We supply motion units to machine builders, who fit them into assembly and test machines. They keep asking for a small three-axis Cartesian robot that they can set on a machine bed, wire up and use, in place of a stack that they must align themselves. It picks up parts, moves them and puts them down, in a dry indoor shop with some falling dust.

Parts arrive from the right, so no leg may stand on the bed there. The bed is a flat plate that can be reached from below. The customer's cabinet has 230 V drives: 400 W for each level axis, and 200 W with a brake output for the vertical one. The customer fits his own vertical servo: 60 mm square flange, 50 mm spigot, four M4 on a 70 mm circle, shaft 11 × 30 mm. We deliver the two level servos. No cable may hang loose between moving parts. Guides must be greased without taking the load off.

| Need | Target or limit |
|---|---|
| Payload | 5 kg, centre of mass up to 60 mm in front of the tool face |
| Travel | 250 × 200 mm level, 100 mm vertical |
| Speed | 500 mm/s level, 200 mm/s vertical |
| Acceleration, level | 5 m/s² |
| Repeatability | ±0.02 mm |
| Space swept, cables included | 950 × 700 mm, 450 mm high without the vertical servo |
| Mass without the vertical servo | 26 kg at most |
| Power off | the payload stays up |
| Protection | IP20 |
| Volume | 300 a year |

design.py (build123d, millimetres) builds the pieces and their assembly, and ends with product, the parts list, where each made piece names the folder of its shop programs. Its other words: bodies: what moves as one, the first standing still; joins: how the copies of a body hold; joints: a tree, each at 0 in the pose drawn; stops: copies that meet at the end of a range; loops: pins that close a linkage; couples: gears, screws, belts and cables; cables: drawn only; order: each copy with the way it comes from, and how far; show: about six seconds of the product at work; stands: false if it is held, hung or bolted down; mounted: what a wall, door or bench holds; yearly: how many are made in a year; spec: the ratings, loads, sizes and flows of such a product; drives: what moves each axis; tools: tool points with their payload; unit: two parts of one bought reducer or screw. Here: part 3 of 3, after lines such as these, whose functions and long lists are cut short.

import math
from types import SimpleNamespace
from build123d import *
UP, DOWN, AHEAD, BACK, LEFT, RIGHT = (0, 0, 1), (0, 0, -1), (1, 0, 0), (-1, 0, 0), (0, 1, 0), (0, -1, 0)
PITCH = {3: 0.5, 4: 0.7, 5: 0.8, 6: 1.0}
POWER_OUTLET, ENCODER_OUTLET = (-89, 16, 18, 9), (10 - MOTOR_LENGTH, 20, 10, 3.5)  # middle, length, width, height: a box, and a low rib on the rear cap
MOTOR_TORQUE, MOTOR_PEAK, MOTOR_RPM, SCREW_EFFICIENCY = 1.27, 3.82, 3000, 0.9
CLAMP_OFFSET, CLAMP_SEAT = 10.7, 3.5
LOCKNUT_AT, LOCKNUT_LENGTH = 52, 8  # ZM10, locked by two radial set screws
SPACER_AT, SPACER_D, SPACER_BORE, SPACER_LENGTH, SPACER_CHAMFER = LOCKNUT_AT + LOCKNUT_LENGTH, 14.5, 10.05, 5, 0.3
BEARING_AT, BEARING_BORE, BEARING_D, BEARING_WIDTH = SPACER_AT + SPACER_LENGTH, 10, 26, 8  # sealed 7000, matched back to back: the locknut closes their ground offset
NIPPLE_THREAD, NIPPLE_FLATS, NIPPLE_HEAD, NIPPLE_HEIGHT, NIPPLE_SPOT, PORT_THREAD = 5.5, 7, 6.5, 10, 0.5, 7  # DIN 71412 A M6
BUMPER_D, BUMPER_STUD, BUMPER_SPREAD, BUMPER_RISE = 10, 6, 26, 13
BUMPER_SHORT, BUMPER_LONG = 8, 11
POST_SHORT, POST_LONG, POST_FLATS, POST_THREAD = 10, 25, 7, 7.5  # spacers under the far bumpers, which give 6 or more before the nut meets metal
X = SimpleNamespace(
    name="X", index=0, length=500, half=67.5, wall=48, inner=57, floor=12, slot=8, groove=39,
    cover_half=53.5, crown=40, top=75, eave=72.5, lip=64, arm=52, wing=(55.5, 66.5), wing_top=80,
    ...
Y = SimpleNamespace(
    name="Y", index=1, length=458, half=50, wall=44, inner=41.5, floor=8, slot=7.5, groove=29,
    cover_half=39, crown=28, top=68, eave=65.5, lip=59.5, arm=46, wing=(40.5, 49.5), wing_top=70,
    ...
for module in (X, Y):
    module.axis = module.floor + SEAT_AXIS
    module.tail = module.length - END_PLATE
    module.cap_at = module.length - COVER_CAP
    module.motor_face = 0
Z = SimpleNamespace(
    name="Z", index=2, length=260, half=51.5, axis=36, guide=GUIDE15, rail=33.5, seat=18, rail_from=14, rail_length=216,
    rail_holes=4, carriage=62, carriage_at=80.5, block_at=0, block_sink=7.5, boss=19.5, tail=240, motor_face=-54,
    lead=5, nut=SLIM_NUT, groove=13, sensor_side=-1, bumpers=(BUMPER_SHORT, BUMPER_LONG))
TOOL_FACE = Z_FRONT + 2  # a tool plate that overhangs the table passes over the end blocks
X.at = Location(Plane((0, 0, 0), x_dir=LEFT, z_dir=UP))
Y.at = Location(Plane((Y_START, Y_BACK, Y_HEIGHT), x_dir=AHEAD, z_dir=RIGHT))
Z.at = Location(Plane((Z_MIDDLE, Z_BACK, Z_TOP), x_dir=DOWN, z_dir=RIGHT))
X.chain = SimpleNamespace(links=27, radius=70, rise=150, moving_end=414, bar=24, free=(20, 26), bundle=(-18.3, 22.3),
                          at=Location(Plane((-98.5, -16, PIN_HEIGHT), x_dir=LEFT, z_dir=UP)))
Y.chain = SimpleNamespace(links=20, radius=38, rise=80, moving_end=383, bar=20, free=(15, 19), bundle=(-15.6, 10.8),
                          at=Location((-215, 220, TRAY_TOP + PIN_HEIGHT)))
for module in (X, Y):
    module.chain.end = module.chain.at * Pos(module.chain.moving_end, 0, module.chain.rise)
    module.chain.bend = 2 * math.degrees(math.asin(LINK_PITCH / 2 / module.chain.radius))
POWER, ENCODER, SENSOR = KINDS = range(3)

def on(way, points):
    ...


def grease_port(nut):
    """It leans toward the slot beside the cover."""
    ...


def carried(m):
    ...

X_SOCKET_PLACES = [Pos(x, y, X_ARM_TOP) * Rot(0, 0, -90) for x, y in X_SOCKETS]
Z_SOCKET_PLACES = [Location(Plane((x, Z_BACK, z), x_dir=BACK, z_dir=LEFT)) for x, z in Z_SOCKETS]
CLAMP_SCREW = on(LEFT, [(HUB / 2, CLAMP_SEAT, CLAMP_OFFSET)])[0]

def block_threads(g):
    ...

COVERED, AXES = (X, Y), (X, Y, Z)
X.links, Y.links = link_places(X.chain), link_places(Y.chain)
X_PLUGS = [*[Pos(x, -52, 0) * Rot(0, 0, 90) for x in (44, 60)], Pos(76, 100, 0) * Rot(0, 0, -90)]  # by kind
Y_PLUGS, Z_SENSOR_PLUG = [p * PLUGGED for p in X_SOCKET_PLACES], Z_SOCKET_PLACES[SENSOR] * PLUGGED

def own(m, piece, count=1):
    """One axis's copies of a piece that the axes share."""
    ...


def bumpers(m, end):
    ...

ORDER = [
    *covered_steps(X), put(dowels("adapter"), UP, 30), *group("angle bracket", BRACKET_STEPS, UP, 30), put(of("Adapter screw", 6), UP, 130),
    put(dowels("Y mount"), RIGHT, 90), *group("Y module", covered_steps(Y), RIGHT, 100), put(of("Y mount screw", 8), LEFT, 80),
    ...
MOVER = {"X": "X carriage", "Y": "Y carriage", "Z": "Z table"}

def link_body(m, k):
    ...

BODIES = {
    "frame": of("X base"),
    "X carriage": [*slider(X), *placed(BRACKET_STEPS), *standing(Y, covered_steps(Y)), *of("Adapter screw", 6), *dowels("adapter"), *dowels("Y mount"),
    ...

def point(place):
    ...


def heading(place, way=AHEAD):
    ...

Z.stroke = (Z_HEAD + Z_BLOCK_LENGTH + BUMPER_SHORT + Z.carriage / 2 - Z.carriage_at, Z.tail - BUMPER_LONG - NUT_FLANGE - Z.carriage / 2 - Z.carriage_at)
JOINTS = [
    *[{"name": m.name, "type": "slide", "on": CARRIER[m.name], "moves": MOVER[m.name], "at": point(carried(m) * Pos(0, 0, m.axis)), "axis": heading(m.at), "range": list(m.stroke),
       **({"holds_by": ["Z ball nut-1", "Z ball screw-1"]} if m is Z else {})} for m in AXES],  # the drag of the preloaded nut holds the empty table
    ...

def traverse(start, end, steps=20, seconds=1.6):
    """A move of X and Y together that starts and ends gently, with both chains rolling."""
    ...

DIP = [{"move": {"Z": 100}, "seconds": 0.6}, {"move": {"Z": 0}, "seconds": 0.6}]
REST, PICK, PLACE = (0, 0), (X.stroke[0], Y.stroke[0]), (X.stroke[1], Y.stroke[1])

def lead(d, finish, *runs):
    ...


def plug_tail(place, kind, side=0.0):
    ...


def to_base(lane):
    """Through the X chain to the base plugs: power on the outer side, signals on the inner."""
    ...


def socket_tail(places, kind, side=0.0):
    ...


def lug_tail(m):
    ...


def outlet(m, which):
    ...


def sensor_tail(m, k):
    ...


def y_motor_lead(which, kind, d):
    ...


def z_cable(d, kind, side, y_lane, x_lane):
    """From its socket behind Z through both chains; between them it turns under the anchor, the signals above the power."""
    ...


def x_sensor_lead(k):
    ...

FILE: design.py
def y_sensor_lead(k):
    (x, _, z), _ = sensor_tail(Y, k)
    (down, _, low), _ = end = plug_tail(Y_PLUGS[SENSOR], SENSOR, 3.3 * (1 - k))
    y = 180 + 3.3 * k
    return lead(SENSOR_D, BLACK, ("X carriage", sensor_tail(Y, k), ((x - 10, y, z), BACK), ((down + 13, y, z), BACK), ((down, y, z - 15), DOWN),
                                  ((down, y + 30, low), LEFT), end))


def z_sensor_lead():
    """It turns down behind the Z base."""
    (x, y, z), _ = start = sensor_tail(Z, 0)
    return lead(SENSOR_D, BLACK, ("Y carriage", start, ((x, y + 12, z - 13), DOWN), plug_tail(Z_SENSOR_PLUG, SENSOR)))


BLACK, GREEN = "black rubber", "green plastic"
POWER_D, Z_POWER_D, BRAKE_D, ENCODER_D, SENSOR_D, Y_SENSORS_D, Z_SENSOR_D, EARTH_D = 5.5, 5, 3.5, 5, 3, 4.5, 3.5, 2.5
# The drives and the controller stand in a cabinet; its cables meet the three loose plugs of X and the two base plugs.
# Only chain cable runs in the chains, rated to flex at 7.5 diameters: 5 across at most in the R38 chain. Motors and sensors unplug at the X arm and behind Z.
# 230 V three-phase from the X drive, 2.8 A, 8.4 A peak: X servo, 4 x 0.5 mm2, power plug 1
# 230 V three-phase from the Y drive, 2.8 A, 8.4 A peak: Y servo, 4 x 0.5 mm2, base power plug, X chain, power socket 1
# 230 V three-phase from the Z drive, 1.6 A, 4.8 A peak: Z servo, 4 x 0.34 mm2, base power plug, both chains, power socket 2
# 24 V 0.3 A from the Z drive's brake output: Z brake, 2 x 0.25 mm2, base power plug, both chains, power socket 2
# 5 V 0.2 A and serial data from each drive: X encoder, encoder plug 1; Y and Z encoders, base signal plug, encoder sockets 1 and 2
# 24 V 0.25 A from the controller, one input each: X limits and home, sensor plug 1; Y limits and home and Z home, base signal plug, sensor sockets 1 and 2
# Earth: a core in each motor cable; each axis is bonded to it by an M5 screw, whose toothed washer bites through the anodising.
# Each drive limits its motor's current and heat (I2t), behind a 10 A breaker in the cabinet.
# The cabinet's two-channel stop button and the door of the guard round the robot cut the torque of all drives and drop the Z brake.
CABLES = [
    lead(POWER_D, BLACK, ("frame", outlet(X, POWER_OUTLET), plug_tail(X_PLUGS[POWER], POWER))),
    lead(ENCODER_D, BLACK, ("frame", outlet(X, ENCODER_OUTLET), ((46, -88, 5), (0.5, 0.85, 0)), plug_tail(X_PLUGS[ENCODER], ENCODER))),
    lead(EARTH_D, GREEN, ("frame", lug_tail(X), ((54, -50, 16), RIGHT), ((50, -62, 10), DOWN), plug_tail(X_PLUGS[POWER], POWER, -4.5))),
    lead(EARTH_D, GREEN, ("X carriage", lug_tail(Y), ((-143, 165, 95), LEFT), ((-139, 235, 152), LEFT), plug_tail(Y_PLUGS[POWER], POWER, 4.5))),
    lead(EARTH_D, GREEN, ("Y carriage", lug_tail(Z), (socket_tail(Z_SOCKET_PLACES, POWER, 5.5)[0], BACK))),
    *[x_sensor_lead(k) for k in range(3)], *[y_sensor_lead(k) for k in range(3)], z_sensor_lead(),
    y_motor_lead(POWER_OUTLET, POWER, POWER_D), y_motor_lead(ENCODER_OUTLET, ENCODER, ENCODER_D),
    *[lead(d, BLACK, ("X carriage", socket_tail(X_SOCKET_PLACES, kind)), *to_base(lane))
      for d, kind, lane in ((POWER_D, POWER, 19.5), (ENCODER_D, ENCODER, 0.5), (Y_SENSORS_D, SENSOR, -16))],
    z_cable(Z_POWER_D, POWER, -3.5, -13, 8.5), z_cable(BRAKE_D, POWER, 1.5, -8, 13.5),
    z_cable(ENCODER_D, ENCODER, 0, 2, -10.5), z_cable(Z_SENSOR_D, SENSOR, 0, 9, -5)]


def made(name, material, finish):
    return {"folder": name.lower().replace(" ", "_"), "material": material, "finish": finish}


def bought(name, finish, material="steel", grams=None, threads=()):
    return {"bought": name, "finish": finish, "material": material, **({"grams": grams} if grams else {}), **({"threads": list(threads)} if threads else {})}


def thread(place, size, start, end, male=False, pitch=None):
    return {"male": male, "d": size, "pitch": pitch or PITCH[size], "from": point(place * Pos(0, 0, -start)), "to": point(place * Pos(0, 0, -end))}


ANODISED, ZINC, BEIGE, NYLON = "anodised aluminium", "zinc steel", "#a59d8a paint", "#17171a plastic"
SERVO, COUPLING = "AC servo motor 230 V 400 W, 60 mm flange, 17-bit encoder", "jaw coupling 30 x 35 with clamp hubs"
GUIDE, CHAIN = "linear guide {}", "cable chain 18x48 R{}"
BLOCK_ENDS = [("#3f7a45 plastic", "acetal (POM)"), ("#8c2422 plastic", "rubber NBR"), ("brass", "brass")]  # cap, seal, nipple
FIXED = "angular contact bearing 7000AC-2RZ P5 DB 10x26x8, sealed and greased, of a matched pair with light preload"
BALL_SCREW = "ball screw 16x{0.lead} with preloaded flange nut SFS16{0.lead:02d}, {0.name} length"
AXIAL = on(BACK, [(0, 0, 0)])[0]
HUB_THREAD = [thread(CLAMP_SCREW, 3, CLAMP_SEAT + 0.5, 13)]
SCREWS = {
    "ISO4762 M3x8": ["Rail screw 12"], "ISO4762 M3x10": ["Hub screw"], "ISO4762 M3x35": ["Y block screw"],
    "ISO4762 M4x10": ["Arm screw"], "ISO4762 M4x12": ["Z block screw", "Z nut screw"], "ISO4762 M4x14": ["Tail block screw"],
    "ISO4762 M4x16": ["Seat foot screw", "End plate screw", "Motor screw", "Head plate screw"], "ISO4762 M4x20": ["Rail screw 15", "X block screw"],
    "ISO4762 M4x45": ["Seat screw"], "ISO4762 M4x55": ["Housing screw"], "ISO4762 M5x16": ["Gusset screw", "Y mount screw", "Z mount screw"],
    "ISO4762 M5x18": ["Nut screw"], "ISO4762 M5x20": ["Gusset foot screw"], "ISO4762 M6x20": ["Adapter screw"], "ISO10642 M3x10": ["Retainer screw"],
    "ISO7380 M3x6": ["Flag screw", "Sensor screw", "Socket screw"], "ISO7380 M3x8": ["Z socket screw"], "ISO7380 M3x10": ["Cover screw"],
    "ISO7380 M4x8": ["Tray screw", "Roof screw"], "ISO7380 M4x12": ["Bracket screw"],
    "ISO7380 M4x16": ["Tie screw"], "ISO7380 M5x8": ["Earth screw"], "ISO10511 M4": ["Bracket nut"], "ISO2338 4x12": ["Dowel"], "DIN6799 6": ["Tail clip"],
    "BEARING 608": ["Tail bearing inner ring", "Tail bearing outer ring"]}

product = {
    "name": "Three-axis Cartesian robot of ball-screw modules",
    "yearly": 300,
    "pieces": {
        **{name: made(name, "aluminium 6063-T6", ANODISED) for name in (f"{m.name} {kind}" for m in COVERED for kind in ("base", "cover", "carriage"))},
        **{name: made(name, "aluminium 6061-T6", ANODISED) for name in (
            "X motor plate", "X tail plate", "Y motor plate", "Y tail plate", "Bearing seat", "Bearing retainer", "Z base", "Z head plate", "Z bearing block",
            "Z tail block", "Coupling housing", "Z motor flange", "Z table", "Adapter plate", "Upright", "Gusset")},
        **{name: made(name, "aluminium 5052-H32", ANODISED) for name in ("X cover cap", "Y cover cap", "Y roof")},
        **{name: made(name, "mild steel S235", BEIGE) for name in ("Chain tray", "X chain arm", "Y chain arm", "Y chain anchor")},
        **{name: made(name, "steel DC01", BEIGE) for name in ("Wide chain bracket", "Narrow chain bracket")},
        **{name: made(name, "steel DC01", ZINC) for name in ("Flag", "Z flag")},
        "Bearing spacer": made("Bearing spacer", "steel C45", "blackened steel"),
        **{name: {"bought": size} for size, names in SCREWS.items() for name in names},
        "Servo": bought(SERVO, "#34352f paint", "aluminium", 1250),
        "Servo rotor": bought(SERVO, "steel", grams=150),
        **{name: bought(COUPLING, "aluminium", "aluminium", threads=HUB_THREAD) for name in ("Motor hub", "Z motor hub", "Screw hub")},
        "Spider": bought(COUPLING, "black plastic", "TPU"),
        **{f"{m.name} ball screw": bought(BALL_SCREW.format(m), "steel", threads=[thread(AXIAL, BEARING_BORE, LOCKNUT_AT - 0.5, SPACER_AT + 2, True, 1)]) for m in AXES},
        **{f"{m.name} ball nut": bought(BALL_SCREW.format(m), "steel", threads=[thread(grease_port(m.nut), 6, 0, PORT_THREAD)]) for m in AXES},
        "Nut nipple": bought("grease nipple DIN 71412 A M6", ZINC, threads=[thread(Pos(), 6, 0, NIPPLE_THREAD, True)]),
        "Locknut": bought("self-locking bearing nut ZM10, M10x1", "blackened steel", threads=[thread(AXIAL, BEARING_BORE, 0, LOCKNUT_LENGTH, pitch=1)]),
        "Fixed bearing inner ring": bought(FIXED, "steel", grams=6),
        "Fixed bearing outer ring": bought(FIXED, "steel", grams=13),
        **{f"{m.name} rail": bought(GUIDE.format(m.guide.model), "steel") for m in AXES},
        **{g.pieces[0]: bought(GUIDE.format(g.model), "steel", threads=[thread(p, g.bolt, 0, g.thread) for p in block_threads(g)]) for g in (m.guide for m in AXES)},
        **{name: bought(GUIDE.format(m.guide.model), *look) for m in AXES for name, look in zip(m.guide.pieces[1:], BLOCK_ENDS)},
        **{f"{name} bumper": bought(f"polyurethane bumper 10x{length} with M4 stud", "#3a2a1e plastic", "TPU", threads=[thread(Pos(), 4, 0, BUMPER_STUD, True)])
           for name, length in (("Short", BUMPER_SHORT), ("Long", BUMPER_LONG))},
        **{name: bought(f"hexagon spacer M4x{length}, male and female", ZINC, threads=[thread(Pos(), 4, 0, BUMPER_STUD, True), thread(Pos(0, 0, length), 4, 0, POST_THREAD)])
           for name, length in (("Short bumper post", POST_SHORT), ("Bumper post", POST_LONG))},
        **{f"{m.name} sensor": bought("slot photo sensor 24 V 35 mA, EE-SX672 pattern", "#b4b6bc plastic" if m is Y else "black plastic", "PBT", 4) for m in AXES},
        **{f"{m.name} chain {kind}": bought(CHAIN.format(m.chain.radius), NYLON, "PA6") for m in COVERED for kind in ("link", "end link")},
        **{f"{m.name} cable tie": bought("screw-mount cable tie 3.6 mm, M4 eye", "black plastic", "PA6") for m in COVERED},
        **{f"Power {half}": bought("keyed six-pole cable connector 250 V 10 A", "black plastic", "PA6", 6) for half in ("socket", "plug")},
        **{f"Encoder {half}": bought("keyed six-pole signal connector 50 V 1 A", "black plastic", "PA6", 5) for half in ("socket", "plug")},

        **{f"Sensor {half}": bought("keyed five-pole signal connector 50 V 1 A", "black plastic", "PA6", 4) for half in ("socket", "plug")},
        "Base power plug": bought("keyed ten-pole plug 250 V 10 A", "black plastic", "PA6", 14),
        "Base signal plug": bought("keyed twenty-pole signal plug 50 V 1 A", "black plastic", "PA6", 14),
        "Earth lug": bought("ring terminal M5", "tin", "copper"),
        "Toothed washer": bought("toothed lock washer DIN 6797 A 5.3", ZINC),
        "Slot nut": bought("square nut DIN 562 M3", ZINC, threads=[thread(Pos(0, 0, 1.8), 3, 0, 1.8)])},
    "bodies": BODIES,
    "joins": [
        *[[own(m, "Screw hub")[0], f"{m.name} ball screw-1", "clamp"] for m in AXES],
        *[[own(m, "Motor hub")[0], own(m, "Servo rotor")[0], "clamp"] for m in COVERED],
        *[[own(m, "Tail bearing inner ring")[0], f"{m.name} ball screw-1", "press"] for m in AXES]],  # a k5 seat, drawn at its nominal size
    "joints": JOINTS,
    "stops": [{"joint": "Z", "at": Z.stroke[0], "between": ["Z table-1", bumpers(Z, 0)[0]]}, {"joint": "Z", "at": Z.stroke[1], "between": ["Z ball nut-1", bumpers(Z, 1)[0]]}],
    "couples": [{"follows": f"{m.name} screw", "drive": m.name, "ratio": -360 / m.lead, "between": [f"{m.name} ball screw-1", f"{m.name} ball nut-1"], "unit": True} for m in AXES],
    "loops": [{"between": [link_body(m, m.chain.links - 1), MOVER[m.name]], "at": point(m.chain.end), "axis": heading(m.chain.at, RIGHT)} for m in COVERED],
    # Z is sold as a bare axis: its flange and coupling take the buyer's 200 W brake servo
    # The ranges of X and Y are the controller's; the limit sensors trip 1.5 beyond them, and the bumpers stand 7 to 8 beyond (10 at Y's motor end)
    "drives": [{"joint": m.name, "by": own(m, "Servo") + own(m, "Servo rotor"), "rated": round(MOTOR_TORQUE * 2000 * math.pi * SCREW_EFFICIENCY / m.lead),
                "peak": round(MOTOR_PEAK * 2000 * math.pi * SCREW_EFFICIENCY / m.lead), "speed": MOTOR_RPM / 60 * m.lead, "brake": False} for m in COVERED],
    # The payload needs the Z servo and its brake; without them the nut's drag holds only the empty table
    "tools": [{"on": "Z table-1", "at": point(carried(Z) * Pos(0, 0, TOOL_FACE)), "payload_kg": 5}],
    "cables": CABLES,
    "order": ORDER,
    "show": [*traverse(REST, PICK, 6, 0.5), *DIP, *traverse(PICK, PLACE), *DIP, *traverse(PLACE, REST)],
    "stands": False,
    "mounted": ["X base-1", "Wide chain bracket-1", "X cable tie-1"],  # by the buyer's screws: eight M6 from below, 10 into the base, and three M4
    "spec": {"grams": 24000, "volts": 230, "watts": 800, "ip": 20, "mates": [["Z motor flange-1", "PCD 70"]]},
}
